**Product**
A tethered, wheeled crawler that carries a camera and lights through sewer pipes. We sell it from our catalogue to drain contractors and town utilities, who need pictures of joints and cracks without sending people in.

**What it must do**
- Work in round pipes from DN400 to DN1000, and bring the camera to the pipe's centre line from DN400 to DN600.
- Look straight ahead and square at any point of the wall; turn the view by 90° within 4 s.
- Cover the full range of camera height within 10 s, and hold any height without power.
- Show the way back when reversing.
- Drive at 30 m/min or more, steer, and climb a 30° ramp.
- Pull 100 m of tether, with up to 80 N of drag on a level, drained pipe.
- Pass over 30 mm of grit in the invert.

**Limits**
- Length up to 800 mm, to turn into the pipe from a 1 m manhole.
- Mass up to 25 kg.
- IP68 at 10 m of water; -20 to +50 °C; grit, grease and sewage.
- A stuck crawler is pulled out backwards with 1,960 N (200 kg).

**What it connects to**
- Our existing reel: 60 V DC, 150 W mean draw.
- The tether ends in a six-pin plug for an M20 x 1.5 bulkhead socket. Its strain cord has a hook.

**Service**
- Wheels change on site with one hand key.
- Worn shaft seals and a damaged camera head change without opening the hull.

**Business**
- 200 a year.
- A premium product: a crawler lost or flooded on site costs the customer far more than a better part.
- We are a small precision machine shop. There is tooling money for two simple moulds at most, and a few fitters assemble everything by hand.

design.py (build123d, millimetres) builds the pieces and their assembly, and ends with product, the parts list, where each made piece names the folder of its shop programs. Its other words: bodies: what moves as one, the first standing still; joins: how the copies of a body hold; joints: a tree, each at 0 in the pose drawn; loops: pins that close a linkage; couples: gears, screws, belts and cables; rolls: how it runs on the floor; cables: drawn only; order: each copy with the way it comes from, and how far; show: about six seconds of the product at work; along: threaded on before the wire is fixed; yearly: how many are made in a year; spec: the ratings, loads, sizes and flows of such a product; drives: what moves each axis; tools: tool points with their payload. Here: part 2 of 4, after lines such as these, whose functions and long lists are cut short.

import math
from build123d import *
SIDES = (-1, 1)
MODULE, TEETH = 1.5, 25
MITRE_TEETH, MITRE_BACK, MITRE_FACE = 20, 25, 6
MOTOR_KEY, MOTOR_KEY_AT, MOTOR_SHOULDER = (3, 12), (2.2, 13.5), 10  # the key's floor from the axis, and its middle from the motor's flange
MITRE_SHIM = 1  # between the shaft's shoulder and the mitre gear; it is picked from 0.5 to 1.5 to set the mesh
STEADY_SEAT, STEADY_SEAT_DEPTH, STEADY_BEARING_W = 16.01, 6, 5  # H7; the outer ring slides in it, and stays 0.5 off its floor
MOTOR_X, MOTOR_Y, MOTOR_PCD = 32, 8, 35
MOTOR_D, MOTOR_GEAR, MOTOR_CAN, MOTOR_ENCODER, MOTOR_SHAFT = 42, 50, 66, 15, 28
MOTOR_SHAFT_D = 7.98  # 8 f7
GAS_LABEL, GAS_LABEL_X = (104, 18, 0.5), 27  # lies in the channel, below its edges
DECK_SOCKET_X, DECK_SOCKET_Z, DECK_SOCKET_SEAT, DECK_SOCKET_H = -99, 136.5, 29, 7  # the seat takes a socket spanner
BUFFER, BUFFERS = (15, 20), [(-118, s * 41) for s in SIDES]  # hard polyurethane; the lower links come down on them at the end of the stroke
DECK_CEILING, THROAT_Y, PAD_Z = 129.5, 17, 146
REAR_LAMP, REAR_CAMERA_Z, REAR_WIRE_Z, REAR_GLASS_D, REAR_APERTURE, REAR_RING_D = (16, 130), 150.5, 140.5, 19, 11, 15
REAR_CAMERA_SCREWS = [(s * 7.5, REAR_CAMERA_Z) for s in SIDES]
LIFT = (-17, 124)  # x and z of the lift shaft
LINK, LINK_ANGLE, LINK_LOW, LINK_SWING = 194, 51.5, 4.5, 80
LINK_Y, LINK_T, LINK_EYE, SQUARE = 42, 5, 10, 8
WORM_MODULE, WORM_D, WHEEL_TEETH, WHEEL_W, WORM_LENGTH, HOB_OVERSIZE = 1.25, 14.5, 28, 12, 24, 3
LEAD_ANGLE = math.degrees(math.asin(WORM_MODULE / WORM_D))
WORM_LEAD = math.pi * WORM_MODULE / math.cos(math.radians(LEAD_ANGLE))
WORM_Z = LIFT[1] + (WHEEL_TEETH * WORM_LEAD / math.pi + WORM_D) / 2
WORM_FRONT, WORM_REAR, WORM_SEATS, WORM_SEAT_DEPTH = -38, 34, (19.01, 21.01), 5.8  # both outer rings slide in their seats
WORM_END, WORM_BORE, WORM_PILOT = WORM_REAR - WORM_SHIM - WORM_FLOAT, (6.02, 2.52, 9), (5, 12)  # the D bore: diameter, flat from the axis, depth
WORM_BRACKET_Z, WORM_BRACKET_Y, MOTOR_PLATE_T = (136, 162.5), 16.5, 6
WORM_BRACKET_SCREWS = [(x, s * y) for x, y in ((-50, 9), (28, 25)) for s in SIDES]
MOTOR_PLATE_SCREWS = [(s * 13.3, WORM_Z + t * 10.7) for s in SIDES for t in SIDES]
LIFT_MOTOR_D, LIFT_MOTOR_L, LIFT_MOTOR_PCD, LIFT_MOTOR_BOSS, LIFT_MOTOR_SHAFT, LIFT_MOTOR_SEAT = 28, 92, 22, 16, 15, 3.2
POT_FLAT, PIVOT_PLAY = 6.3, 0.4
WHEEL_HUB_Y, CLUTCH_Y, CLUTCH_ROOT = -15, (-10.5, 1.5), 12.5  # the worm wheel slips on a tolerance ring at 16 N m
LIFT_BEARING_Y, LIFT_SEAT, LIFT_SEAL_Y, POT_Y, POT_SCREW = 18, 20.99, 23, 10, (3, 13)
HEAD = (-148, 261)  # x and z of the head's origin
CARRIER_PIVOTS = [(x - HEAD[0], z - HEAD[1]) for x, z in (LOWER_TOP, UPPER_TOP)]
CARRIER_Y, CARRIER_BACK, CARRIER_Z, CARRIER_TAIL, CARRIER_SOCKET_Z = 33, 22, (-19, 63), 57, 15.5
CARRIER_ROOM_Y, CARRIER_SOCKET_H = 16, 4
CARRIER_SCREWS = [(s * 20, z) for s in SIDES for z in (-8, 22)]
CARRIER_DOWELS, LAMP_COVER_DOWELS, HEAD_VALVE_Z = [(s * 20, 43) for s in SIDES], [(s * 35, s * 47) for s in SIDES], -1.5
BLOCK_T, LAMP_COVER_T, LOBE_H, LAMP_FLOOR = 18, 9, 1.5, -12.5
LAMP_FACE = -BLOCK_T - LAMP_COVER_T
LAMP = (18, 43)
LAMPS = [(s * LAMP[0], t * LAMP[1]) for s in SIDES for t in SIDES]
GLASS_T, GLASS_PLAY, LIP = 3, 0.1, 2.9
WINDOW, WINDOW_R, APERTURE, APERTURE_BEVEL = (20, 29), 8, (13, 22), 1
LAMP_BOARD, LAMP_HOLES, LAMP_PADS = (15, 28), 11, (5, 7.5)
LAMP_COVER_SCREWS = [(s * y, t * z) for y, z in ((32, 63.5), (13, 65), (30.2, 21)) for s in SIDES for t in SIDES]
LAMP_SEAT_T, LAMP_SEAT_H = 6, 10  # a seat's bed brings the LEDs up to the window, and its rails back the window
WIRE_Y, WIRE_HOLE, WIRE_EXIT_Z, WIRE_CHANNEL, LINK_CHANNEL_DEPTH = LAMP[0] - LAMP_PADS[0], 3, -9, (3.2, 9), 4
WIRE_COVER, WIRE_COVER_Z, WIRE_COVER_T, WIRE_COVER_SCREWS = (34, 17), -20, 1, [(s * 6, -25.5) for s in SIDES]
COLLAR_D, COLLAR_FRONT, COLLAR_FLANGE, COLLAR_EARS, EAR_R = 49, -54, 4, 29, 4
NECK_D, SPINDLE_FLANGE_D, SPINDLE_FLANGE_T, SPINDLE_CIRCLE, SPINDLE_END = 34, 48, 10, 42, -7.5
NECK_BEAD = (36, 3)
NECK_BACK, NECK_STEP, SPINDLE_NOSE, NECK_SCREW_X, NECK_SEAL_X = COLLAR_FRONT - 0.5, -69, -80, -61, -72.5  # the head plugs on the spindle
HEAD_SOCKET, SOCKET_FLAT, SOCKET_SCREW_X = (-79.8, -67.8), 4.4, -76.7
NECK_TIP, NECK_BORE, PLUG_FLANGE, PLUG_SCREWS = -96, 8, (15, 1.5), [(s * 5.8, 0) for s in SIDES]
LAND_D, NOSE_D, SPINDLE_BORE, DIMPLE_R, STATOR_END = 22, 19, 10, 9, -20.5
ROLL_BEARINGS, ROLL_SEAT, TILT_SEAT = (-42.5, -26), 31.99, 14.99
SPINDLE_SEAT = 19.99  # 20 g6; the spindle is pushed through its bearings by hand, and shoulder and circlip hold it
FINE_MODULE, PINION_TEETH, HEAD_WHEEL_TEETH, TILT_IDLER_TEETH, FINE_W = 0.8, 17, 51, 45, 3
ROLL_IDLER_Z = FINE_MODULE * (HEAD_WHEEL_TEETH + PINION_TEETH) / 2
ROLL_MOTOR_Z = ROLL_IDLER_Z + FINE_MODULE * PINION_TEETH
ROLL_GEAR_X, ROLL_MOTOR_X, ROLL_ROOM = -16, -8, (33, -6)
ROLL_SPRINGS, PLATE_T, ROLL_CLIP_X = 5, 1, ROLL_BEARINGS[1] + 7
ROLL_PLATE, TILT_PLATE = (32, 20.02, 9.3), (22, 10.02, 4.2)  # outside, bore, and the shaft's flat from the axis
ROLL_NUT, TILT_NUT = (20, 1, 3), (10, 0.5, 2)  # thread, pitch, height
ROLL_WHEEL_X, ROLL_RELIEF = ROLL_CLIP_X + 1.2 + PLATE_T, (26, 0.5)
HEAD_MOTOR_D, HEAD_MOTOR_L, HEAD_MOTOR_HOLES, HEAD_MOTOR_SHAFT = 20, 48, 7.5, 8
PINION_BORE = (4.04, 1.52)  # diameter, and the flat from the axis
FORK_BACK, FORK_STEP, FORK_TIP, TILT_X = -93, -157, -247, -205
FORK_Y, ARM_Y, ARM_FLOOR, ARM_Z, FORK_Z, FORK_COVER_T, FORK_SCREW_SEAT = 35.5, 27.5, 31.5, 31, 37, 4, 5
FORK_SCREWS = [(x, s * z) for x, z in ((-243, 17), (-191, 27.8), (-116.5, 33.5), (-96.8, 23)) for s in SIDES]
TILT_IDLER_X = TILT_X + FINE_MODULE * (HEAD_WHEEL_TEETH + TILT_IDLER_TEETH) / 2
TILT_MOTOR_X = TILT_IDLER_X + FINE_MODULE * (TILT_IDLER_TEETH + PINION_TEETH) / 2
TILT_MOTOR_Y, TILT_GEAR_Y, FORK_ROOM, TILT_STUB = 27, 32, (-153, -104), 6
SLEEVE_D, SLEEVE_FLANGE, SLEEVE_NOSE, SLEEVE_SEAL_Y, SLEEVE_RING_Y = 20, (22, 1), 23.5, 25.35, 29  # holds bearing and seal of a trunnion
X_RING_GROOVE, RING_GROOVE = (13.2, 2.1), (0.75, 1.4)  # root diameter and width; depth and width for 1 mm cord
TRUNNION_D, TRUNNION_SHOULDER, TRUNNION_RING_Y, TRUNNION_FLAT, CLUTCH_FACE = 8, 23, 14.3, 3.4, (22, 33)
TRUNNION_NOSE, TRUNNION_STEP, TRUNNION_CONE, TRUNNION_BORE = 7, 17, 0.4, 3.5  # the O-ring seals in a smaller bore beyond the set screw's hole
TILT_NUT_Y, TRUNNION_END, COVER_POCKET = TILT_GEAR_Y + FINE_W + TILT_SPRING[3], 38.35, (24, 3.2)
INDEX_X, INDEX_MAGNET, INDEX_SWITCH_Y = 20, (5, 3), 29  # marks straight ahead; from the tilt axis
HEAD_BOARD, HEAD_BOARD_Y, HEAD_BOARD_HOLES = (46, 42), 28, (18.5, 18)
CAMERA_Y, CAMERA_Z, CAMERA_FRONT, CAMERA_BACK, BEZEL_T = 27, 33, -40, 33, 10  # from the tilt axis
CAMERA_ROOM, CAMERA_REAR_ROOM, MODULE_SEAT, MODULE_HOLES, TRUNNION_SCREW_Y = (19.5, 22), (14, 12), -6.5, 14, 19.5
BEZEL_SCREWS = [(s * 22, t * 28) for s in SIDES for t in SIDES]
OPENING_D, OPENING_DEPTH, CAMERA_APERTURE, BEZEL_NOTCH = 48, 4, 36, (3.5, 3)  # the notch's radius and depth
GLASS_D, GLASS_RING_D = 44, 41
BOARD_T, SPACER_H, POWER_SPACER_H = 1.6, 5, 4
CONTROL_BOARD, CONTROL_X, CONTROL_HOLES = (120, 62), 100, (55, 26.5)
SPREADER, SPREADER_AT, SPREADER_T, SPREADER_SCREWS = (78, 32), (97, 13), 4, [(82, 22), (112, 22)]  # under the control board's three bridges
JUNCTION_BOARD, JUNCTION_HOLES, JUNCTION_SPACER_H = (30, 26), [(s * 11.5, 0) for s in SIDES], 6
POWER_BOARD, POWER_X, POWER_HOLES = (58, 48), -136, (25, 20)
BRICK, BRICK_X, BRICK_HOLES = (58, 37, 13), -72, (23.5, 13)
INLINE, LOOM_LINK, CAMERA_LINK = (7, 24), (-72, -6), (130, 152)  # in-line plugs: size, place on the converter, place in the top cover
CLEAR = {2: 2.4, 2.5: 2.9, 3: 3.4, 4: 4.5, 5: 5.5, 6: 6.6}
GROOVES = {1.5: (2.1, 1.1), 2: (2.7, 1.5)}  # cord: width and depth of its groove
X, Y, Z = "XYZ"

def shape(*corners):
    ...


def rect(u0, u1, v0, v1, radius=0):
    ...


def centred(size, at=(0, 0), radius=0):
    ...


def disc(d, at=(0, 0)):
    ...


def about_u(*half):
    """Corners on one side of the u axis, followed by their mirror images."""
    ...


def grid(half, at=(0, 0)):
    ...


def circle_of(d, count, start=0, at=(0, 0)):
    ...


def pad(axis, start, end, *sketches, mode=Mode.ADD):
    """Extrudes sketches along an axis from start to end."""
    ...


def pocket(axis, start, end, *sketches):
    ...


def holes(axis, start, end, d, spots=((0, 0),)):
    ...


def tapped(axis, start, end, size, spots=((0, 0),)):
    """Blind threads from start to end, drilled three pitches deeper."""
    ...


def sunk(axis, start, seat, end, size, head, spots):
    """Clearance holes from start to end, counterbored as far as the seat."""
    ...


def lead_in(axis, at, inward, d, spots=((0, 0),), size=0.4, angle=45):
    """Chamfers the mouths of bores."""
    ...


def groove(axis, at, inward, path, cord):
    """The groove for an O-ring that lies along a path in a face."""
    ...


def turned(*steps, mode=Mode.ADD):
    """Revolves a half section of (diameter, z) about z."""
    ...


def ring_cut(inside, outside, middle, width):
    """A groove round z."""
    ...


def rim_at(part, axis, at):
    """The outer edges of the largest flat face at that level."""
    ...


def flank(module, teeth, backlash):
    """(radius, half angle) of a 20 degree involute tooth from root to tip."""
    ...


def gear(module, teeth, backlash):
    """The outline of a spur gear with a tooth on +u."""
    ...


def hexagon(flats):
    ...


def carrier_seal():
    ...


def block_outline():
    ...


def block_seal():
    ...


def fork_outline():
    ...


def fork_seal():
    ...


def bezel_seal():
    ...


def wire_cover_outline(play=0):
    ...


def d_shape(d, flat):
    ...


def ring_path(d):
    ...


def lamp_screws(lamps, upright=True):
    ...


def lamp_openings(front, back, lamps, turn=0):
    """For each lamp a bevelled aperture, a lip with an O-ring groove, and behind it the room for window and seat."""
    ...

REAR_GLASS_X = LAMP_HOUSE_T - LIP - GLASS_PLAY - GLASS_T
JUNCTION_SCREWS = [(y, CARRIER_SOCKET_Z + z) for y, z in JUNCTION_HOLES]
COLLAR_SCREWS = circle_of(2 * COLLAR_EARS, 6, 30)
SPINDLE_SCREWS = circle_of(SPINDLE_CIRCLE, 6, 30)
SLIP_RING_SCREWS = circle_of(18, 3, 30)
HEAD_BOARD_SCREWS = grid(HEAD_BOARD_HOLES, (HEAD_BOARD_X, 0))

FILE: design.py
def make_lift_shaft():
    end = LINK_Y + LINK_T - 0.4
    with BuildPart() as shaft:
        turned(*about_u((0, end), (10.4, end), (11.2, end - 0.4), (11.2, LINK_Y), (12, LINK_Y - 0.6), (12, LIFT_BEARING_Y), (13.4, LIFT_BEARING_Y),
                        (13.98, LIFT_BEARING_Y - 0.4)))
        turned((0, -LIFT_BEARING_Y), (13.4, -LIFT_BEARING_Y), (17, 0.5 - LIFT_BEARING_Y), (17, WHEEL_HUB_Y), (0, WHEEL_HUB_Y))  # shoulder for the worm wheel
        ring_cut(CLUTCH_ROOT, 15, sum(CLUTCH_Y) / 2, CLUTCH_Y[1] - CLUTCH_Y[0] + 0.2)  # groove for the tolerance ring
        for s in SIDES:
            pocket(Z, s * end, s * LINK_Y, disc(14) - centred((SQUARE - 0.08, SQUARE - 0.08)))
            tapped(Z, s * end, s * (end - 10), 5)
        pocket(X, POT_FLAT, 8, rect(-5, 5, POT_Y - 2, LIFT_BEARING_Y))  # flat for the potentiometer
    return shaft.part


def make_worm_wheel():
    """A stock wheel whose throat wraps the worm, right hand; it runs in worm-gear grease."""
    reach, side = WORM_Z - LIFT[1], flank(WORM_LEAD / math.pi, WHEEL_TEETH, 0.12)
    root, _, low, _, high, tip = (Vector(r, 0).rotate(Axis.Z, 180 / WHEEL_TEETH - math.degrees(h)) for r, h in side)
    section = shape(*about_u(*((p.X, p.Y) for p in (root, low, high, tip + (tip - high) * 1.2))))
    gap = Rot(-LEAD_ANGLE, 0, 0) * Solid.revolve(section, 360, Axis((reach + HOB_OVERSIZE, 0, 0), (0, 1, 0)))
    with BuildPart() as wheel:
        pad(Z, -WHEEL_W / 2, WHEEL_W / 2, disc(2 * side[-1][0] + 0.4 * WORM_MODULE))
        Torus(reach, reach - side[-1][0], mode=Mode.SUBTRACT)
        with PolarLocations(0, WHEEL_TEETH, 180 / WHEEL_TEETH):
            add(gap, mode=Mode.SUBTRACT)
        pad(Z, -WHEEL_W / 2, WHEEL_HUB_Y, disc(23))
        holes(Z, WHEEL_HUB_Y, WHEEL_W / 2, 14.02)
        lead_in(Z, WHEEL_HUB_Y, 1, 14.02)
    return wheel.part


WORM_TIP, WORM_ROOT = WORM_D + 2 * WORM_MODULE, WORM_D - 2.5 * WORM_MODULE
WORM_NECK = 11
WORM_BEVEL = (WORM_TIP - WORM_NECK) / 2  # both ends are bevelled to below the root, so that the thread runs out without a feather edge
WORM_GROOVE_FLOOR = WORM_LEAD / 2 + 0.1 - 2.5 * WORM_MODULE * math.tan(math.radians(20))


def worm_blank():
    front, rear, half = WORM_FRONT - LIFT[0], WORM_END - LIFT[0], WORM_LENGTH / 2
    with BuildPart() as blank:
        turned((0, front), (7.2, front), (8, front + 0.4), (8, front + 6), (WORM_NECK, front + 6), (WORM_NECK, -half), (WORM_TIP, WORM_BEVEL - half),
               (WORM_TIP, half - WORM_BEVEL), (WORM_NECK, half), (WORM_NECK, half + 8), (14.5, half + 8), (14.5, rear - 5), (12, rear - 5), (12, rear - 0.4),
               (11.2, rear), (0, rear))
        holes(Z, rear, rear - WORM_PILOT[1], WORM_PILOT[0])
        lead_in(Z, rear, -1, WORM_PILOT[0], size=0.7)
    return blank.part


def make_worm():
    """Single start, right hand, self-locking; z = 0 lies over the lift shaft. The motor's D shaft slides in its bore and takes no thrust."""
    depth, rear = (WORM_TIP - WORM_ROOT) / 2 + 0.3, WORM_END - LIFT[0]
    mouth = WORM_GROOVE_FLOOR / 2 + depth * math.tan(math.radians(20))
    with BuildPart() as worm:
        add(worm_blank())
        section = Plane.XZ * shape(*about_u((WORM_ROOT / 2, WORM_GROOVE_FLOOR / 2), (WORM_ROOT / 2 + depth, mouth)))
        turn = Solid.sweep(section, Wire([Edge.make_helix(WORM_LEAD, WORM_LEAD, WORM_D / 2)]), is_frenet=True)
        for k in range(-4, 4):
            add(Pos(0, 0, k * WORM_LEAD) * turn, mode=Mode.SUBTRACT)
        pocket(Z, rear, rear - WORM_BORE[2], d_shape(*WORM_BORE[:2]))
    return worm.part


def make_worm_bracket():
    """Hangs under the cover's roof and carries the worm."""
    bottom, top = WORM_BRACKET_Z
    half, centre = WORM_BRACKET_Y, [(0, WORM_Z)]
    with BuildPart() as bracket:
        pad(Z, bottom, PAD_Z, shape(*about_u((-58, half, 7), (21, half, 4.5), (21, 31, 7), (WORM_REAR, 31))))
        pad(Z, bottom, top, shape(*about_u((-42, half, 7), (WORM_REAR, half))))
        pocket(Z, bottom, top, rect(LIFT[0] - 15, LIFT[0] + 17, -9, 9, 4.5))
        pocket(Z, bottom, bottom + 2, rect(LIFT[0] - 8, LIFT[0] + 8, -half, half))  # clears the potentiometer
        holes(X, WORM_REAR, WORM_FRONT - 1, 14, centre)
        holes(X, WORM_REAR, WORM_FRONT, WORM_SEATS[0], centre)  # seat for a 719/8 bearing
        holes(X, WORM_REAR, WORM_FRONT + 7, 19.5, centre)
        holes(X, WORM_REAR, WORM_REAR - WORM_SEAT_DEPTH, WORM_SEATS[1], centre)  # seat for a 71801 bearing and its shim
        holes(Z, bottom, PAD_Z, CLEAR[4], WORM_BRACKET_SCREWS)
        tapped(Z, bottom, bottom + 5, 2.5, [POT_SCREW])
        tapped(X, WORM_REAR, WORM_REAR - 5.5, 2.5, MOTOR_PLATE_SCREWS)
    return bracket.part


def make_motor_plate():
    """Carries the lift motor and backs the shim of the worm's rear bearing."""
    with BuildPart() as plate:
        pad(X, 0, MOTOR_PLATE_T, centred((2 * WORM_BRACKET_Y, 28), radius=3))
        holes(X, 0, MOTOR_PLATE_T, LIFT_MOTOR_BOSS + 0.05)
        sunk(X, 0, LIFT_MOTOR_SEAT, MOTOR_PLATE_T, 3, 7, circle_of(LIFT_MOTOR_PCD, 4, 45))
        holes(X, 0, MOTOR_PLATE_T, CLEAR[2.5], [(y, z - WORM_Z) for y, z in MOTOR_PLATE_SCREWS])
    return plate.part


# ================================================================ carrier and light block
def make_carrier():
    bottom, top = CARRIER_Z
    cheek = shape((0, bottom), (CARRIER_BACK, bottom, 8), (CARRIER_BACK, 36, 8), (CARRIER_TAIL, 36, 7), (CARRIER_TAIL, top, 19), (0, top))
    with BuildPart() as carrier:
        pad(Y, -CARRIER_Y, CARRIER_Y, cheek)
        for s in SIDES:
            fillet([e for e in rim_at(carrier, Y, s * CARRIER_Y) if e.center().X > 0.01], 1.5)
        pad(Y, -15, 15, shape((10, 20), (CARRIER_BACK, 20), (CARRIER_BACK, 27, 3.2), (47, 27, 5), (47, 32.8), (47, 36, 3.2), (50.2, 36), (50.2, 40), (10, 40)))
        pocket(X, 0, CARRIER_BACK - 7, rect(-CARRIER_ROOM_Y, CARRIER_ROOM_Y, -12, 57, 5.5))  # room for the junction board
        pocket(X, 0, 44, rect(-12, 12, ROLL_MOTOR_Z - 11, 57, 5.5))  # room for the roll motor
        groove(X, 0, 1, carrier_seal(), 1.5)
        tapped(X, 0, 9.2, 4, CARRIER_SCREWS)
        holes(X, 0, CARRIER_BACK, 12, [(0, CARRIER_SOCKET_Z)])  # M12 x 1.5
        holes(X, 0, CARRIER_BACK, 8, [(0, HEAD_VALVE_Z)])  # M8 x 1
        holes(X, 0, 6, 3.05, CARRIER_DOWELS)
        for s in SIDES:
            tapped(Y, s * CARRIER_Y, s * (CARRIER_Y - 11), 5, CARRIER_PIVOTS)
            holes(Y, s * CARRIER_Y, s * (CARRIER_Y - 2.5), 8, CARRIER_PIVOTS)
    return carrier.part


def make_light_block():
    motor_screws = [(s * HEAD_MOTOR_HOLES, ROLL_MOTOR_Z) for s in SIDES]
    (width, depth), near, far = WIRE_CHANNEL, LAMP[1] - LAMP_PADS[1], LAMP[1] + LAMP_PADS[1]
    with BuildPart() as block:
        pad(X, -BLOCK_T, 0, block_outline())
        groove(X, -BLOCK_T, 1, block_seal(), 1.5)
        tapped(X, -BLOCK_T, 7.8 - BLOCK_T, 2.5, LAMP_COVER_SCREWS)
        # seats for the lamps and the roll drive
        pocket(X, -BLOCK_T, LAMP_FLOOR, Face(block_seal().offset_2d(-2.5)))
        tapped(X, LAMP_FLOOR, LAMP_FLOOR + 5.2, 2, lamp_screws(LAMPS))
        holes(X, LAMP_FLOOR, ROLL_ROOM[1], ROLL_ROOM[0])
        holes(X, -BLOCK_T, 6.5 - BLOCK_T, 3, LAMP_COVER_DOWELS)
        holes(X, 0, -6.5, 3, CARRIER_DOWELS)
        holes(X, LAMP_FLOOR, 0, 12.6)
        holes(X, ROLL_ROOM[1], 0, 2, SLIP_RING_SCREWS)
        sunk(X, LAMP_FLOOR, -8, 0, 4, 8, CARRIER_SCREWS)
        holes(X, LAMP_FLOOR, LAMP_FLOOR + 7, 4, [(0, ROLL_IDLER_Z)])
        holes(X, 0, ROLL_MOTOR_X, HEAD_MOTOR_D + 1, [(0, ROLL_MOTOR_Z)])
        holes(X, 0, LAMP_FLOOR, 7.05, [(0, ROLL_MOTOR_Z)])
        sunk(X, LAMP_FLOOR, LAMP_FLOOR + 2.7, ROLL_MOTOR_X, 2.5, 5, motor_screws)
        tapped(X, 0, -5.2, 2, JUNCTION_SCREWS)
        # ways for the lamps' wires and for the gas
        holes(X, 0, LAMP_FLOOR, WIRE_HOLE, [(s * WIRE_Y, z) for s in SIDES for z in (WIRE_EXIT_Z, near, far)])
        pocket(X, LAMP_FLOOR, LAMP_FLOOR + depth, *(centred((width, near + WIRE_EXIT_Z + width), (s * WIRE_Y, (WIRE_EXIT_Z - near) / 2), width / 2) for s in SIDES))
        pocket(X, LAMP_FLOOR, LAMP_FLOOR + LINK_CHANNEL_DEPTH, centred((2 * WIRE_Y + width, width), (0, -far), width / 2))
        pocket(X, LAMP_FLOOR, LAMP_FLOOR + WIRE_COVER_T, wire_cover_outline(0.2))
        tapped(X, LAMP_FLOOR + WIRE_COVER_T, LAMP_FLOOR + 5, 2, WIRE_COVER_SCREWS)
    return block.part


def make_wire_cover():
    """Shuts the channels of the lower lamps' wires where they pass under the roll wheel."""
    with BuildPart() as cover:
        pad(Z, 0, WIRE_COVER_T, wire_cover_outline())
        holes(Z, 0, WIRE_COVER_T, ROLL_ROOM[0] + 0.4)
        holes(Z, 0, WIRE_COVER_T, CLEAR[2], WIRE_COVER_SCREWS)
    return cover.part


def make_lamp_cover():
    front = LAMP_FACE - LOBE_H
    lobe = ((7, 60, 9), (30, 60, 10), (30, 34, 12), (20, 25, 4), (7, 32, 10))
    with BuildPart() as cover:
        pad(X, -BLOCK_T, LAMP_FACE, block_outline())
        fillet(rim_at(cover, X, LAMP_FACE), 1.5)
        pad(X, LAMP_FACE, front, *(shape(*((s * y, t * z, r) for y, z, r in lobe)) for s in SIDES for t in SIDES))
        lamp_openings(front, -BLOCK_T, LAMPS)
        holes(X, -BLOCK_T, -BLOCK_T - 5, 3.03, LAMP_COVER_DOWELS)  # they set the roll gears' centres
        holes(X, LAMP_FACE, -BLOCK_T, 38)
        lead_in(X, LAMP_FACE, 1, 38)
        groove(X, LAMP_FACE, 1, ring_path(44), 1.5)
        tapped(X, LAMP_FACE, LAMP_FACE + 5, 3, COLLAR_SCREWS)
        holes(X, LAMP_FACE, -BLOCK_T, CLEAR[2.5], LAMP_COVER_SCREWS)
    return cover.part


LAMP_WIRES = [(LAMP_PADS[0], s * LAMP_PADS[1]) for s in SIDES]


def make_lamp_seat():
    """Lies under a lamp board, in thermal paste, and takes its heat to the housing; its two rails hold the window on its O-ring."""
    with BuildPart() as seat:
        pad(Z, 0, LAMP_SEAT_H, centred([size - 1 for size in WINDOW], radius=WINDOW_R - 0.5))
        pocket(Z, LAMP_SEAT_H, LAMP_SEAT_T, centred((LAMP_BOARD[0] + 0.4, WINDOW[1])))
        holes(Z, 0, LAMP_SEAT_T, 2.2, lamp_screws([(0, 0)]))
        holes(Z, 0, LAMP_SEAT_T, WIRE_HOLE, LAMP_WIRES)
    return seat.part


def make_collar():
    """Carries the roll bearings and the seals; z runs along the head's x."""
    flange, (front, rear) = LAMP_FACE - COLLAR_FLANGE, ROLL_BEARINGS
    with BuildPart() as collar:
        turned((36, COLLAR_FRONT), (COLLAR_D - 1.6, COLLAR_FRONT), (COLLAR_D, COLLAR_FRONT + 0.8), (COLLAR_D, LAMP_FACE), (37.96, LAMP_FACE),
               (37.96, rear + 6.5), (37, rear + 7), (32.8, rear + 7), (ROLL_SEAT, rear + 6.6), (ROLL_SEAT, rear), (29, rear), (29, front + 7),
               (ROLL_SEAT, front + 7), (ROLL_SEAT, front - 0.5), (35, front - 0.5), (35, COLLAR_FRONT + 0.8))
        with BuildSketch(Plane.XY.offset(flange)) as ears:
            Circle(COLLAR_EARS - 2)
            with Locations(*COLLAR_SCREWS):
                Circle(EAR_R)
            fillet(ears.vertices().filter_by(lambda v: abs(math.hypot(v.X, v.Y) - COLLAR_EARS + 2) < 1e-3), 3.2)
            Circle(COLLAR_D / 2 - 1, mode=Mode.SUBTRACT)
        extrude(amount=COLLAR_FLANGE)
        holes(Z, flange, LAMP_FACE, CLEAR[3], COLLAR_SCREWS)
    return collar.part


def make_spindle():
    """Carries the head; hollow for the slip ring, its lead and the gas; z runs along the head's x."""
    front, rear = ROLL_BEARINGS
    with BuildPart() as spindle:
        turned((SPINDLE_BORE, SPINDLE_NOSE), (NOSE_D - 1.2, SPINDLE_NOSE), (NOSE_D - 0.04, SPINDLE_NOSE + 1), (NOSE_D - 0.04, NECK_STEP + 0.5), (LAND_D - 1.2, NECK_STEP + 0.5),
               (LAND_D, NECK_STEP + 1.5), (LAND_D, front - 0.6), (LAND_D - 0.6, front), (SPINDLE_SEAT, front), (SPINDLE_SEAT, rear + 7), (19.98, rear + 8.3),
               (19.98, SPINDLE_END - 0.5), (19, SPINDLE_END), (13.2, SPINDLE_END), (13.2, STATOR_END), (SPINDLE_BORE, STATOR_END - 1.6))
        ring_cut(NOSE_D - 2.3, NOSE_D, NECK_SEAL_X, 2)
        ring_cut(19, 21, ROLL_CLIP_X + 0.65, 1.3)  # DIN 471
        pocket(X, ROLL_PLATE[2], 11, rect(-5, 5, ROLL_CLIP_X + 0.7, SPINDLE_END))  # flat for the clutch plates, across the nut's M20 x 1
        holes(X, 0, NOSE_D, 3, [(0, SOCKET_SCREW_X)])
        holes(X, DIMPLE_R, LAND_D, 5.1, [(0, NECK_SCREW_X)])
        holes(Y, -DIMPLE_R, -LAND_D, 5.1, [(0, NECK_SCREW_X)])
    return spindle.part


def make_neck():
    """Screwed to the fork; it slips on the spindle and is locked by two screws, so that the head comes off as one."""
    flange, (bead, bead_w) = FORK_BACK + SPINDLE_FLANGE_T, NECK_BEAD
    with BuildPart() as neck:
        turned((NECK_BORE, NECK_TIP), (15.2, NECK_TIP), (15.97, NECK_TIP + 0.4), (15.97, FORK_BACK), (SPINDLE_FLANGE_D, FORK_BACK),
               (SPINDLE_FLANGE_D, flange - 0.6), (SPINDLE_FLANGE_D - 1.2, flange), (NECK_D, flange), (NECK_D, NECK_BACK - bead_w), (bead, NECK_BACK - bead_w),
               (bead, NECK_BACK - 0.8), (bead - 1.6, NECK_BACK), (LAND_D + 1, NECK_BACK), (LAND_D + 0.04, NECK_BACK - 0.5), (LAND_D + 0.04, NECK_STEP),
               (NOSE_D + 1.2, NECK_STEP), (NOSE_D, NECK_STEP - 1.5), (NOSE_D, SPINDLE_NOSE), (NECK_BORE, SPINDLE_NOSE))
        holes(Z, FORK_BACK, flange, CLEAR[3], SPINDLE_SCREWS)
        tapped(Z, NECK_TIP, NECK_TIP + 4.5, 2, PLUG_SCREWS)
        holes(X, 0, NECK_D, 5, [(0, NECK_SCREW_X)])
        holes(Y, 0, -NECK_D, 5, [(0, NECK_SCREW_X)])
    return neck.part


def fine_gear(teeth, bore, width):
    """A brass gear of the head."""
    with BuildPart() as wheel:
        pad(Z, 0, width, gear(FINE_MODULE, teeth, 0.04))
        holes(Z, 0, width, bore)
        lead_in(Z, 0, 1, bore, size=0.3)
    return wheel.part


def flat_bored_gear(teeth, bore, flat):
    """A brass gear whose bore has the flat of its shaft."""
    with BuildPart() as wheel:
        pad(Z, 0, FINE_W, gear(FINE_MODULE, teeth, 0.04))
        pocket(Z, 0, FINE_W, d_shape(bore, flat))
        lead_in(Z, 0, 1, 2 * flat, size=bore / 2 - flat + 0.3)
    return wheel.part


def make_pinion():
    return flat_bored_gear(PINION_TEETH, *PINION_BORE)


def make_roll_idler():
    return fine_gear(PINION_TEETH, 4.05, BLOCK_T + LAMP_FLOOR - 0.4)


def make_tilt_idler():
    return fine_gear(TILT_IDLER_TEETH, TILT_STUB, FORK_Y - ARM_FLOOR - 0.4)


def clutch_wheel(bore, recess, depth):
    """A brass wheel with a recess in both faces."""
    with BuildPart() as wheel:
        pad(Z, 0, FINE_W, Rot(0, 0, 90) * gear(FINE_MODULE, HEAD_WHEEL_TEETH, 0.04))
        holes(Z, 0, depth, recess)
        holes(Z, FINE_W, FINE_W - depth, recess)
        holes(Z, 0, FINE_W, bore)
    return wheel.part


def make_tilt_wheel():
    """Its web lies between the trunnion's clutch face and the clutch plate."""
    return clutch_wheel(TILT_PLATE[1], CLUTCH_FACE[0] + 1, PLATE_T)


def make_roll_wheel():
    """The clutch plates grip it outside its recesses."""
    return clutch_wheel(ROLL_PLATE[1], *ROLL_RELIEF)


def clutch_plate(outside, bore, flat):
    """Turns with its shaft, by the flat, and slides along it."""
    with BuildPart() as plate:
        pad(Z, 0, PLATE_T, disc(outside))
        pocket(Z, 0, PLATE_T, d_shape(bore, flat + 0.02))
    return plate.part


def make_roll_clutch_plate():
    return clutch_plate(*ROLL_PLATE)


def make_tilt_clutch_plate():
    return clutch_plate(*TILT_PLATE)


# ================================================================ fork and camera
def make_fork():
    motor = [(TILT_MOTOR_X, 0)]
    with BuildPart() as fork:
        pad(Y, -FORK_Y, FORK_Y, fork_outline())
        pocket(Z, -FORK_Z, FORK_Z, shape(*about_u((FORK_TIP, ARM_Y + 0.7), (FORK_TIP + 2.5, ARM_Y), (FORK_STEP, ARM_Y, 5.5))))  # with a lead-in for the camera
        for s in SIDES:
            groove(Y, s * FORK_Y, -s, fork_seal(), 1.5)
            tapped(Y, s * FORK_Y, s * (FORK_Y - 4.8), 2.5, FORK_SCREWS)
            pocket(Y, s * FORK_Y, s * ARM_FLOOR, Face(fork_seal().offset_2d(-2.2)))  # gears on the left, leads on the right
        # room for the tilt motor and the head board
        pocket(Y, FORK_Y, HEAD_BOARD_Y, rect(*FORK_ROOM, -22, 22, 6.8))
        pocket(Y, FORK_Y, -TILT_MOTOR_Y, rect(*FORK_ROOM, -15, 15, 6.8))
        tapped(Y, HEAD_BOARD_Y, HEAD_BOARD_Y - 5, 2, HEAD_BOARD_SCREWS)
        holes(Y, -FORK_Y, FORK_Y, SLEEVE_D, [(TILT_X, 0)])  # seats for the sleeves
        for s in SIDES:
            holes(Y, s * ARM_FLOOR, s * (ARM_FLOOR - SLEEVE_FLANGE[1]), SLEEVE_FLANGE[0] + 0.5, [(TILT_X, 0)])
            lead_in(Y, s * (ARM_FLOOR - SLEEVE_FLANGE[1]), -s, SLEEVE_D, [(TILT_X, 0)])
        holes(Y, ARM_FLOOR, INDEX_SWITCH_Y, 6, [(TILT_X + INDEX_X, 0)])
        pad(Y, -ARM_FLOOR, 0.2 - FORK_Y, disc(TILT_STUB - 0.1, (TILT_IDLER_X, 0)))  # hard-anodised stub for the idler
        holes(Y, -FORK_Y, 0, 7.05, motor)
        sunk(Y, -ARM_FLOOR, 2.7 - ARM_FLOOR, 0, 2.5, 5, [(TILT_MOTOR_X, s * HEAD_MOTOR_HOLES) for s in SIDES])
        holes(X, FORK_BACK, FORK_ROOM[1], 16)
        groove(X, FORK_BACK, -1, ring_path(25.5), 1.5)
        tapped(X, FORK_BACK, FORK_BACK - 6.8, 3, SPINDLE_SCREWS)
    return fork.part


def make_fork_cover():
    with BuildPart() as cover:
        pad(Y, 0, FORK_COVER_T, fork_outline())
        chamfer(rim_at(cover, Y, FORK_COVER_T), 1.2)
        holes(Y, 0, FORK_COVER_T, CLEAR[2.5], FORK_SCREWS)
        holes(Y, FORK_COVER_T, 2, FORK_SCREW_SEAT, FORK_SCREWS)
        holes(Y, 0, COVER_POCKET[1], COVER_POCKET[0], [(TILT_X, 0)])  # room for the clutch, or for the bend of the camera's lead
    return cover.part


def make_tilt_sleeve():
    """Holds a trunnion's bearing and seal; z is the distance from the head's middle.

    It is pushed into an arm of the fork by hand, on its flange, and the trunnion then shuts it in; a hook in its groove draws it out.
    """
    flange, under, seat = SLEEVE_FLANGE[0], ARM_FLOOR - SLEEVE_FLANGE[1], SLEEVE_D - 0.02
    with BuildPart() as sleeve:
        turned((10.15, SLEEVE_NOSE), (SLEEVE_D - 1, SLEEVE_NOSE), (seat, SLEEVE_NOSE + 0.5), (seat, under),
               (flange, under), (flange, ARM_FLOOR), (TILT_SEAT + 0.6, ARM_FLOOR), (TILT_SEAT, ARM_FLOOR - 0.3), (TILT_SEAT, ARM_Y), (13.4, ARM_Y),
               (12.2, ARM_Y - 0.3), (10.15, ARM_Y - 0.3))
        ring_cut(10, X_RING_GROOVE[0], SLEEVE_SEAL_Y, X_RING_GROOVE[1])
        ring_cut(SLEEVE_D - 2 * RING_GROOVE[0], flange, SLEEVE_RING_Y, RING_GROOVE[1])
    return sleeve.part

def trunnion(bore, *end):
    """A pin of the tilt axis; z is the distance from the head's middle. It slides through its bearing, and its O-ring passes the set screw's hole untouched."""
    inner, nose, seat = CAMERA_REAR_ROOM[1], TRUNNION_NOSE - 0.04, TRUNNION_D - 0.02
    with BuildPart() as pin:
        turned((bore, inner), (nose - 0.8, inner), (nose, inner + 0.4), (nose, TRUNNION_STEP + 0.25), (seat, TRUNNION_STEP + 0.75), (seat, TRUNNION_SHOULDER),
               (9.2, TRUNNION_SHOULDER), (9.99, TRUNNION_SHOULDER + 0.8), (9.99, ARM_FLOOR), (11.6, ARM_FLOOR), *end)
        ring_cut(TRUNNION_NOSE - 2 * RING_GROOVE[0], 9, TRUNNION_RING_Y, RING_GROOVE[1])
        pocket(X, TRUNNION_FLAT, 5, rect(-4, 4, TRUNNION_SCREW_Y - 2.25, TRUNNION_SCREW_Y + 2.25))  # flat for the set screw
    return pin.part


def make_gear_trunnion():
    face_d, face = CLUTCH_FACE
    with BuildPart() as pin:
        add(trunnion(0, (12.8, ARM_FLOOR + 0.3), (face_d, ARM_FLOOR + 0.3), (face_d, face), (9.98, face), (9.98, TRUNNION_END - 0.3), (9.4, TRUNNION_END), (0, TRUNNION_END)))
        pocket(X, TILT_PLATE[2], 6, rect(-4, 4, face + 0.7, TRUNNION_END))  # flat for the clutch plate, across the nut's M10 x 0.5
    return pin.part


def make_hollow_trunnion():
    """The camera's lead runs through it."""
    return trunnion(TRUNNION_BORE, (11.6, TILT_GEAR_Y), (TRUNNION_BORE + 4, TILT_GEAR_Y), (TRUNNION_BORE, TILT_GEAR_Y - 2))


def make_camera_box():
    """The origin lies on the tilt axis."""
    half_y, half_z = CAMERA_ROOM
    with BuildPart() as box:
        pad(Y, -CAMERA_Y, CAMERA_Y, shape(*about_u((CAMERA_FRONT, CAMERA_Z), (CAMERA_BACK, CAMERA_Z, 10))))
        pad(Z, CAMERA_Z, CAMERA_Z + 1, rect(CAMERA_FRONT + 4, CAMERA_BACK - 16, -20, 20, 4))
        for s in SIDES:
            holes(Y, s * CAMERA_Y, s * TRUNNION_SHOULDER, SLEEVE_D + 1)  # takes the nose of a sleeve
            holes(Y, s * TRUNNION_SHOULDER, s * TRUNNION_STEP, TRUNNION_D)
            lead_in(Y, s * TRUNNION_SHOULDER, -s, TRUNNION_D, size=0.3)
            lead_in(Y, s * TRUNNION_STEP, -s, TRUNNION_NOSE, size=TRUNNION_CONE, angle=30)
        holes(Y, CAMERA_Y, CAMERA_Y - INDEX_MAGNET[1], INDEX_MAGNET[0] + 0.1, [(INDEX_X, 0)])
        groove(X, CAMERA_FRONT, 1, bezel_seal(), 1.5)
        tapped(X, CAMERA_FRONT, CAMERA_FRONT + 6, 3, BEZEL_SCREWS)
        # room for the camera module
        pocket(X, CAMERA_FRONT, MODULE_SEAT, centred((2 * half_y, 2 * half_z), radius=5.5))
        pocket(X, CAMERA_FRONT, CAMERA_REAR_ROOM[0], centred((2 * CAMERA_REAR_ROOM[1], 22), radius=5.5))
        tapped(X, MODULE_SEAT, MODULE_SEAT + 5, 2, grid((MODULE_HOLES, MODULE_HOLES)))
        holes(Y, -ARM_Y, ARM_Y, TRUNNION_NOSE)
        spots = [(0, s * TRUNNION_SCREW_Y) for s in SIDES]
        holes(Z, -CAMERA_Z, 0, 3, spots)
        holes(Z, -CAMERA_Z, -14, 3.5, spots)
    return box.part


def make_bezel():
    """Its lip and O-ring hold the window on the camera box's face."""
    front, lip, (radius, depth) = CAMERA_FRONT - BEZEL_T, CAMERA_FRONT - GLASS_T - GLASS_PLAY, BEZEL_NOTCH
    with BuildPart() as bezel:
        pad(X, CAMERA_FRONT, front, centred((2 * CAMERA_Y, 2 * CAMERA_Z), radius=2))
        chamfer(rim_at(bezel, X, front), 1)
        holes(X, front, front + OPENING_DEPTH, OPENING_D)
        holes(X, front, CAMERA_FRONT, CAMERA_APERTURE)
        holes(X, CAMERA_FRONT, lip, GLASS_D + 0.2)
        groove(X, lip, -1, ring_path(GLASS_RING_D), 1.5)
        pocket(X, front, front + depth, *(rect(y - math.copysign(radius, y), 2 * y, z - math.copysign(radius, z), 2 * z, radius) for y, z in BEZEL_SCREWS))
        holes(X, front, CAMERA_FRONT, CLEAR[3], BEZEL_SCREWS)
    return bezel.part


# ================================================================ circuit boards
def board(size, radius, hole, spots):
    with BuildPart() as bare:
        pad(Z, 0, BOARD_T, centred(size, radius=radius))
        holes(Z, 0, BOARD_T, hole, spots)
    return bare.part


def make_control_board():
    return board(CONTROL_BOARD, 4, 3.2, grid(CONTROL_HOLES))


def make_power_board():
    return board(POWER_BOARD, 4, 3.2, grid(POWER_HOLES))


def make_head_board():
    return board(HEAD_BOARD, 6, 2.2, grid(HEAD_BOARD_HOLES))


def make_junction_board():
    return board(JUNCTION_BOARD, 2, 2.2, JUNCTION_HOLES)


def make_lamp_board():
    return board(LAMP_BOARD, 5, 2.2, lamp_screws([(0, 0)]))


# ================================================================ bought parts
CAP_HEADS = {2: (3.8, 1.5), 2.5: (4.5, 2), 3: (5.5, 2.5), 4: (7, 3)}  # ISO 4762: head and key
BUTTON_HEADS = {2.5: (4.7, 1.4, 1.5), 3: (5.7, 1.65, 2), 4: (7.6, 2.2, 2.5), 5: (9.5, 2.75, 3), 6: (10.5, 3.3, 4)}  # ISO 7380: head, height and key
SCREWS = {
    "Side cover screw": ("ISO4762", 3, 16), "Side flange screw": ("ISO4762", 3, 10), "Cover screw": ("ISO4762", 4, 55),
    "Nose screw": ("ISO7380", 5, 12), "Loop screw": ("ISO4762", 4, 12), "Bracket screw": ("ISO4762", 4, 12), "Drive motor screw": ("ISO4762", 4, 12),
    "Tray screw": ("ISO7380", 3, 8), "Board screw": ("ISO4762", 3, 10), "Converter screw": ("ISO7380", 3, 16), "Modem screw": ("ISO7380", 3, 6),
    "Hub screw": ("ISO7380", 3, 12), "Bead screw": ("ISO7380", 3, 8), "Long wheel screw": ("ISO7380", 6, 50), "Short wheel screw": ("ISO7380", 6, 12),
    "Pivot screw": ("ISO7380", 5, 25), "Link screw": ("ISO7380", 5, 10), "Worm bracket screw": ("ISO4762", 4, 16), "Motor plate screw": ("ISO4762", 2.5, 10),
    "Lift motor screw": ("ISO4762", 3, 6), "Potentiometer screw": ("ISO4762", 2.5, 8), "Lamp house screw": ("ISO7380", 3, 20),
    "Rear camera screw": ("ISO4762", 2, 5), "Rear lamp screw": ("ISO4762", 2, 12), "Carrier screw": ("ISO4762", 4, 16), "Lamp screw": ("ISO4762", 2, 12),
    "Lamp cover screw": ("ISO7380", 2.5, 16), "Collar screw": ("ISO7380", 3, 8), "Roll motor screw": ("ISO4762", 2.5, 5), "Slip ring screw": ("ISO4762", 2, 6),
    "Spindle screw": ("ISO4762", 3, 16), "Tilt motor screw": ("ISO4762", 2.5, 5), "Head board screw": ("ISO4762", 2, 5), "Fork cover screw": ("ISO7380", 2.5, 6),
    "Bezel screw": ("ISO4762", 3, 12), "Camera screw": ("ISO4762", 2, 5), "Mitre set screw": ("ISO4026", 4, 6), "Steady screw": ("ISO4762", 4, 45),
    "Socket set screw": ("ISO4026", 3, 4), "Neck screw": ("ISO4026", 5, 8), "Trunnion set screw": ("ISO4026", 3, 8), "Spreader screw": ("ISO7380", 3, 6),
    "Junction screw": ("ISO4762", 2, 12), "Wire cover screw": ("ISO4762", 2, 4), "Head plug screw": ("ISO4762", 2, 5)}
BEARINGS = {"Inner axle bearing": ("6001", 12, 28, 8), "Outer axle bearing": ("6001", 12, 28, 8), "Idler bearing": ("608", 8, 22, 7), "Steady bearing": ("688", 8, 16, STEADY_BEARING_W),
            "Lift bearing": ("6801", 12, 21, 5), "Worm front bearing": ("719/8", 8, 19, 6), "Worm rear bearing": ("71801", 12, 21, 5),
            "Roll bearing": ("6804", 20, 32, 7), "Tilt bearing": ("6700", 10, 15, 4)}


def make_screw(name):
    kind, d, length = SCREWS[name]
    shank = [(0, -length), (0.76 * d, -length), (d, 0.12 * d - length), (d, 0)]
    with BuildPart() as screw:
        if kind == "ISO4762":
            head, key = CAP_HEADS[d]
            turned(*shank, (head, 0), (head, 0.9 * d), (head - 0.18 * d, d), (0, d))
            pocket(Z, d, 0.45 * d, hexagon(key))
        elif kind == "ISO7380":
            head, height, key = BUTTON_HEADS[d]
            turned(*shank, (head, 0), (head, 0.15 * height), (0.85 * head, 0.6 * height), (0.5 * head, height), (0, height))
            pocket(Z, height, 0.35 * height, hexagon(key))
        else:
            turned(*shank, (0, 0))
            pocket(Z, 0, -0.5 * d, hexagon(d / 2))
    return screw.part


def make_ring(bore, outside, length):
    """A washer or spacer."""
    with BuildPart() as ring:
        turned((bore, 0), (outside, 0), (outside, length), (bore, length))
    return ring.part


def make_inner_ring(name):
    _, bore, outside, width = BEARINGS[name]
    return make_ring(bore, bore + 0.32 * (outside - bore), width)


def make_outer_ring(name):
    _, bore, outside, width = BEARINGS[name]
    inside, land = bore + 0.32 * (outside - bore) + 0.2, outside - 0.32 * (outside - bore)
    with BuildPart() as ring:
        turned((inside, 0.3), (land, 0.3), (land, 0), (outside, 0), (outside, width), (land, width), (land, width - 0.3), (inside, width - 0.3))
    return ring.part


def make_lip_seal(bore, outside, width):
    """The back is z = 0; pressure on the open side closes the lip."""
    with BuildPart() as seal:
        turned((outside - 0.7, 0), (outside, 0.5), (outside, width - 0.5), (outside - 0.7, width), (outside - 2.6, width), (outside - 2.6, 1.4), (bore + 4.2, 1.4),
               (bore + 4.2, width - 0.4), (bore + 3.2, width - 0.4), (bore, width - 1.4), (bore + 1.4, 1), (bore + 1.4, 0))
    return seal.part


def make_round_ring(inside, cord):
    """An O-ring on a shaft; z = 0 is its middle."""
    with BuildPart() as ring:
        Torus((inside + cord) / 2, cord / 2)
    return ring.part


def make_x_ring():
    """A four-lipped ring of 1.78 cord, squeezed by a tenth between trunnion and sleeve."""
    middle = (10 + X_RING_GROOVE[0]) / 2
    with BuildPart() as ring:
        turned(*((middle + 2 * r * math.cos(math.radians(a)), r * math.sin(math.radians(a))) for k in range(4) for a, r in ((90 * k, 0.65), (90 * k + 33, 1.06), (90 * k + 57, 1.06))))
    return ring.part


def make_disc_spring(bore, outside, thickness, height):
    """As fitted, with its outer rim drawn a little into the plate on z = 0 that it presses on."""
    with BuildPart() as spring:
        turned((outside, -0.2), (outside, thickness - 0.2), (bore, height), (bore, height - thickness))
    return spring.part


def make_tolerance_ring():
    """A split strip whose waves press on the bore, and its back on the shaft."""
    width = CLUTCH_Y[1] - CLUTCH_Y[0]
    with BuildPart() as ring:
        turned((CLUTCH_ROOT - 0.04, 0), (CLUTCH_ROOT + 0.5, 0), (CLUTCH_ROOT + 0.5, width), (CLUTCH_ROOT - 0.04, width))
        with BuildSketch(Plane.XY.offset(1.5)):
            with PolarLocations(6.7, 12, 15):
                Rectangle(1, 1.4)
            Circle(7.04, mode=Mode.INTERSECT)
            Circle(CLUTCH_ROOT / 2 + 0.1, mode=Mode.SUBTRACT)
        extrude(amount=width - 3)
        pocket(Z, 0, width, rect(0, 8, -0.4, 0.4))
    return ring.part


def make_buffer():
    with BuildPart() as buffer:
        turned((0, -6), (4, -6), (4, 0), (BUFFER[0], 0), (BUFFER[0], BUFFER[1], 1), (0, BUFFER[1]))
    return buffer.part


def make_rotor_sleeve():
    """Turns the slip ring's rotor and takes up its run-out; the gas passes through its slit."""
    with BuildPart() as sleeve:
        turned((7.7, 0), (SPINDLE_BORE + 0.2, 0), (SPINDLE_BORE + 0.2, 4.5), (7.7, 4.5))
        pocket(Z, 0, 4.5, rect(0, 6, -0.75, 0.75))
    return sleeve.part


def make_inline_plug():
    """A mated pair of keyed plugs along x; its foot is stuck on z = 0."""
    d, length = INLINE
    with BuildPart() as pair:
        pad(X, -length / 2, length / 2, disc(d - 1, (0, d / 2 + 0.5)))
        pad(X, -4, 4, disc(d, (0, d / 2 + 0.5)))
        pad(Z, 0, 1.5, centred((16, d)))
    return pair.part


def make_head_socket():
    """Passes the spindle's bore on its lead; the gas goes through its middle. z runs along the head's x."""
    front, back = HEAD_SOCKET
    with BuildPart() as socket:
        pad(Z, front, back, d_shape(SPINDLE_BORE - 0.1, SOCKET_FLAT))
        pocket(Z, front, front + 5.3, disc(6.1), rect(-3.8, 0, -0.7, 0.7))
        lead_in(Z, front, 1, 6.1, size=0.6)
        holes(Z, front, back, 1.5)
    return socket.part


def make_head_plug():
    flange, thickness = PLUG_FLANGE
    with BuildPart() as plug:
        turned((1.5, NECK_TIP - thickness), (flange, NECK_TIP - thickness), (flange, NECK_TIP), (NECK_BORE - 0.2, NECK_TIP), (NECK_BORE - 0.2, SPINDLE_NOSE),
               (6, SPINDLE_NOSE), (6, SPINDLE_NOSE + 4.5), (5, SPINDLE_NOSE + 5), (1.5, SPINDLE_NOSE + 5))
        pad(Z, SPINDLE_NOSE, SPINDLE_NOSE + 4.5, rect(-3.7, -2.5, -0.6, 0.6))  # the key
        holes(Z, NECK_TIP - thickness, NECK_TIP, CLEAR[2], PLUG_SCREWS)
    return plug.part


def make_roll_clutch_nut():
    d, _, height = ROLL_NUT
    with BuildPart() as nut:
        turned((d, 0), (26, 0), (26, height), (d, height))
        with PolarLocations(12.5, 4, 45):
            Box(2, 3, 2 * height, mode=Mode.SUBTRACT)  # slots for a hook spanner
    return nut.part


def make_tilt_clutch_nut():
    d, _, height = TILT_NUT
    with BuildPart() as nut:
        pad(Z, 0, height, hexagon(12))
        holes(Z, 0, height, d)
    return nut.part


def make_gap_pad():
    with BuildPart() as putty:
        pad(Z, 0, SPACER_H - SPREADER_T, centred(SPREADER, SPREADER_AT, 3))
    return putty.part


def make_gas_label():
    """Its lettering is not drawn."""
    with BuildPart() as label:
        pad(Z, 0, GAS_LABEL[2], centred(GAS_LABEL[:2], radius=5))
    return label.part


def make_index_switch():
    with BuildPart() as switch:
        pad(Z, 0, 1.5, centred((4, 3)))
    return switch.part


def make_magnet():
    with BuildPart() as magnet:
        pad(Z, 0, INDEX_MAGNET[1], disc(INDEX_MAGNET[0]))
    return magnet.part


def make_o_ring(path, cord):
    """Lies along a path; z = 0 is the face that holds its groove, and the groove is at -z."""
    with BuildPart() as ring:
        line = Pos(0, 0, cord / 2 - GROOVES[cord][1]) * path
        add(Solid.sweep(Plane(line @ 0, z_dir=line % 0) * disc(cord), line))
    return ring.part


def make_dowel(d, length):
    with BuildPart() as pin:
        turned((0, 0), (0.8 * d, 0), (d, 0.1 * d), (d, length - 0.1 * d), (0.8 * d, length), (0, length))
    return pin.part


def make_cross_pin():
    """ISO 8752; its slot lies in the line of the load."""
    with BuildPart() as pin:
        turned((2.4, 0), (3.2, 0), (4, 0.75), (4, 23.25), (3.2, 24), (2.4, 24))
        pocket(Z, 0, 24, rect(0, 3, -0.24, 0.24))
    return pin.part


def make_key(width, length):
    with BuildPart() as key:
        pad(X, 0, width, centred((width, length), radius=width / 2))
    return key.part


def make_bush():
    with BuildPart() as bush:
        turned((8.02, -1), (15, -1), (15, 0), (10, 0), (10, LINK_T), (8.02, LINK_T))
    return bush.part


def make_circlip():
    with BuildPart() as clip:
        pad(Z, 0, 1.2, disc(23.4, (-0.4, 0)), rect(9, 13.3, -5.8, 5.8, 1.5))
        holes(Z, 0, 1.2, 19)
        pocket(Z, 0, 1.2, rect(0, 14, -1.8, 1.8), *(disc(2, (11, s * 3.8)) for s in SIDES))
    return clip.part


def make_bore_circlip():
    with BuildPart() as clip:
        pad(Z, 0, 1, disc(REAR_GLASS_D + 1))
        pocket(Z, 0, 1, disc(16.4, (0, -0.4)) - rect(-7, 7, -10, -4.7))
        pocket(Z, 0, 1, rect(-2.5, 2.5, -11, 0), *(disc(2, (s * 4.5, -6.5)) for s in SIDES))
    return clip.part


def make_mitre_gear(bore, reach):
    """The origin is the apex of its pitch cone. The bore has a keyway if reach lies outside it, else a flat."""
    pitch = MODULE * MITRE_TEETH / 2
    inner, root = 1 - MITRE_FACE / (pitch * math.sqrt(2)), 1.25 * MODULE / math.sqrt(2)
    side = flank(MODULE, MITRE_TEETH * math.sqrt(2), 0.1)
    side = [(side[0][0] - 0.5, side[0][1]), *side]
    heel = [Vector(r * math.cos(h) / math.sqrt(2), s * r * math.sin(h), r * math.cos(h) / math.sqrt(2) - 2 * pitch) for s in SIDES for r, h in side[::-s]]
    tooth = Solid.make_loft([Wire.make_polygon([p * f for p in heel]) for f in (1, inner)], ruled=True)
    with BuildPart() as mitre:
        turned((0, -MITRE_BACK), (22, -MITRE_BACK), (22, -17.6), (25, -17.6), (2 * (pitch - root), -pitch - root),
               (2 * (pitch - root) * inner, -(pitch + root) * inner), (0, -(pitch + root) * inner))
        with PolarLocations(0, MITRE_TEETH):
            add(tooth)
        pocket(Z, -MITRE_BACK, 0, disc(bore) + centred((reach, MOTOR_KEY[0]), (reach / 2, 0)) if reach > bore / 2 else d_shape(bore, reach))
        holes(X, 0, 11, 4, [(0, 4 - MITRE_BACK)])
    return mitre.part


def make_motor_case(d, gearbox, length, boss, shaft, size, spots, deep):
    """A round gear motor with its encoder; the flange lies on z = 0."""
    encoder = 0.11 * length
    with BuildPart() as case:
        turned((shaft + 0.1, -6), (shaft + 0.1, boss[1]), (boss[0], boss[1]), (boss[0], 0), (d, 0), (d, -gearbox), (d - 2, -gearbox), (d - 2, -gearbox - 1),
               (d - 0.2, -gearbox - 1), (d - 0.2, encoder - length), (0.88 * d, encoder - length), (0.88 * d, -length), (0, -length), (0, -6))
        holes(Z, 0, -deep, size, spots)
    return case.part


def make_motor_shaft(d, length, flat, cut):
    with BuildPart() as shaft:
        turned((0, -5.9), (d, -5.9), (d, length - 0.3), (d - 0.6, length), (0, length))
        pocket(Z, length, length - cut, rect(flat - d / 2, d, -d, d))
    return shaft.part


MITRE_SHIM_Z = MOTOR_X - MITRE_BACK - MITRE_SHIM


def make_drive_motor_shaft():
    """A shoulder stops the mitre gear, and the keyway ends short of the steady's bearing."""
    d = MOTOR_SHAFT_D
    with BuildPart() as shaft:
        turned((0, -5.9), (MOTOR_SHOULDER, -5.9), (MOTOR_SHOULDER, MITRE_SHIM_Z), (d, MITRE_SHIM_Z), (d, MOTOR_SHAFT - 0.3), (d - 0.6, MOTOR_SHAFT), (0, MOTOR_SHAFT))
        pocket(X, MOTOR_KEY_AT[0], d, centred(MOTOR_KEY, (0, MOTOR_KEY_AT[1]), MOTOR_KEY[0] / 2))
    return shaft.part


DRIVE_MOTOR = (MOTOR_D, MOTOR_GEAR, MOTOR_GEAR + MOTOR_CAN + MOTOR_ENCODER, (25, 2), MOTOR_SHOULDER, 4, circle_of(MOTOR_PCD, 4, 45), 7.5)
LIFT_MOTOR = (LIFT_MOTOR_D, 33, LIFT_MOTOR_L, (LIFT_MOTOR_BOSS, 2), 6, 3, circle_of(LIFT_MOTOR_PCD, 4, 45), 5)
HEAD_MOTOR = (HEAD_MOTOR_D, 18, HEAD_MOTOR_L, (7, 1), 4, 2.5, circle_of(2 * HEAD_MOTOR_HOLES, 2), 4.2)


def make_potentiometer():
    """Its axis is the lift shaft's; a lug reaches the worm bracket."""
    lug_x, top = POT_SCREW[0] - LIFT[0], WORM_BRACKET_Z[0] - LIFT[1]
    with BuildPart() as case:
        pad(Y, POT_Y, POT_Y + 6, disc(26), rect(6, lug_x + 4, top - 4, top))
        holes(Y, POT_Y, POT_Y + 6, 18.1)
        holes(Z, top - 4, top, CLEAR[2.5], [(lug_x, POT_SCREW[1])])
    return case.part


def make_potentiometer_rotor():
    with BuildPart() as rotor:
        pad(Z, 0, 6, disc(18))
        pocket(Z, 0, 6, d_shape(13.96, POT_FLAT))
    return rotor.part


def make_slip_ring():
    with BuildPart() as stator:
        turned((0, 1.5), (24, 1.5), (24, 0), (12.5, 0), (12.5, -20), (5.1, -20), (5.1, -14), (0, -14))
        holes(Z, 0, 1.5, CLEAR[2], SLIP_RING_SCREWS)
    return stator.part


def make_slip_ring_rotor():
    with BuildPart() as rotor:
        turned((0, -14.1), (5, -14.1), (5, -20.3), (7.9, -20.3), (7.9, -27), (0, -27))
    return rotor.part


def make_carrier_socket():
    """The shell of a two-piece M12 socket (IEC 61076-2-101); it is screwed into the carrier and slips over its insert."""
    with BuildPart() as shell:
        turned((8.3, -7), (12, -7), (12, CARRIER_SOCKET_H + 6), (8.3, CARRIER_SOCKET_H + 6))
        pad(Z, 0, CARRIER_SOCKET_H - 0.5, hexagon(15) - disc(8.3))
    return shell.part


def make_carrier_insert():
    """Stands on the junction board with its twelve pins soldered in."""
    with BuildPart() as insert:
        pad(Z, 0, CARRIER_BACK + CARRIER_SOCKET_H - JUNCTION_SPACER_H - BOARD_T, disc(8.2))
    return insert.part


def make_carrier_plug():
    """Moulded on the coiled cable, with its coupling nut."""
    with BuildPart() as plug:
        turned((12, 0), (14, 0), (15, 0.5), (15, 8), (13, 9), (10, 9), (9, 13), (0, 13), (0, 0), (8.2, 0), (8.2, 6), (12, 6))
    return plug.part


def make_deck_socket():
    with BuildPart() as socket:
        turned((0, -7), (16, -7), (16, DECK_SOCKET_H + 5), (12, DECK_SOCKET_H + 5), (12, DECK_SOCKET_H), (0, DECK_SOCKET_H))
        pad(Z, 0, DECK_SOCKET_H - 1, hexagon(20))
    return socket.part


def make_deck_plug():
    """Moulded on the coiled cable, with its coupling nut."""
    with BuildPart() as plug:
        pad(Z, 0, 7, hexagon(21))
        turned((0, 7), (20, 7), (17, 9), (10, 9), (9, 11), (0, 11))
        turned((11.9, 0), (16, 0), (16, 5), (11.9, 5), mode=Mode.SUBTRACT)
    return plug.part


def make_socket():
    with BuildPart() as socket:
        turned((0, -14), (20, -14), (20, 4), (22, 4), (22, 19), (17, 19), (17, 8), (0, 8))
        pad(Z, 0, 4, hexagon(25))
        pad(Z, 8, 15, disc(1.6), *(disc(1.6, at) for at in circle_of(9, 5)), rect(7.3, 9, -1, 1))  # six pins and the key
    return socket.part


def make_valve():
    with BuildPart() as valve:
        turned((3, -12), (10, -12), (10, 7), (13, 7), (13, 17), (11, 18), (0, 18), (0, 2), (3, 2))
        pad(Z, 0, 5, hexagon(14) - disc(3))
    return valve.part


def make_head_valve():
    with BuildPart() as valve:
        turned((3, -7), (8, -7), (8, 5), (9.5, 5), (9.5, 11), (8, 12), (0, 12), (0, 2), (3, 2))
        pad(Z, 0, 4, hexagon(11) - disc(3))
    return valve.part


def make_tow_eye():
    with BuildPart() as eye:
        turned((0, -16.5), (8.2, -16.5), (10, -15.6), (10, 0), (25, 0), (25, 3.6), (6, 8), (0, 8))
        with Locations(Location((0, 0, 22.5), (90, 0, 0))):
            Torus(17.5, 5)
    return eye.part


def make_converter():
    """Quarter brick; its base plate lies on the tray."""
    with BuildPart() as brick:
        pad(Z, 0, BRICK[2], centred(BRICK[:2], radius=2))
        holes(Z, 0, BRICK[2], CLEAR[3], grid(BRICK_HOLES))
    return brick.part


def make_cable_clip():
    with BuildPart() as clip:
        pad(X, -5, 5, shape((9, 0), (9, 4.8, 1.2), (-8, 4.8), (-8.6, 2.2), (-7.8, 2.2), (-7.4, 4), (8.2, 4), (8.2, 0.8), (-9, 0.8), (-9, 0)))
    return clip.part


def make_module(size, half, foot):
    """A potted module on a base plate with four holes."""
    with BuildPart() as module:
        pad(Z, 0, foot, centred(size[:2], radius=2))
        pad(Z, foot, size[2], centred((2 * half[0] - 8, size[1]), radius=1))
        holes(Z, 0, foot, CLEAR[3], grid(half))
    return module.part


def make_desiccant(size, thickness):
    with BuildPart() as pack:
        pad(Z, 0, thickness, centred(size, radius=6))
        fillet(rim_at(pack, Z, thickness), 3)
    return pack.part


def make_front_camera():
    with BuildPart() as camera:
        pad(Z, 0, BOARD_T, centred((33, 33), radius=2.5))
        pad(Z, -3, 0, centred((18, 18)))
        pad(Z, BOARD_T, 11, centred((22, 22), radius=2))
        turned((0, 11), (29, 11), (29, 22), (32, 23), (32, 33), (27, 33), (20, 30.5), (12, 30.5), (8, 31.5), (0, 32))
        holes(Z, 0, BOARD_T, CLEAR[2], grid((MODULE_HOLES, MODULE_HOLES)))
    return camera.part


def make_rear_camera():
    with BuildPart() as camera:
        pad(Z, 0, BOARD_T, centred((20, 15), radius=4))
        pad(Z, BOARD_T, 6, centred((10, 10)))
        pad(Z, 6, REAR_GLASS_X - 0.5, disc(9))
        holes(Z, 0, BOARD_T, CLEAR[2], [(y, 0) for y, _ in REAR_CAMERA_SCREWS])
    return camera.part


def make_glass(d):
    with BuildPart() as glass:
        pad(Z, 0, GLASS_T, disc(d))
    return glass.part


def make_lamp_window():
    with BuildPart() as window:
        pad(Z, 0, GLASS_T, centred(WINDOW, radius=WINDOW_R))
    return window.part


# ================================================================ places of the copies; the left side comes first
UP, DOWN, AHEAD, BACK = (0, 0, 1), (0, 0, -1), (-1, 0, 0), (1, 0, 0)
ORIGIN, IN_HEAD, IN_CAMERA = Location(), Pos(HEAD[0], 0, HEAD[1]), Pos(HEAD[0] + TILT_X, 0, HEAD[1])
ALONG_LINK = (-math.cos(math.radians(LINK_ANGLE)), 0, math.sin(math.radians(LINK_ANGLE)))
HALF_TURNS = [Rot(0, 0, 0), Rot(0, 0, 180)]
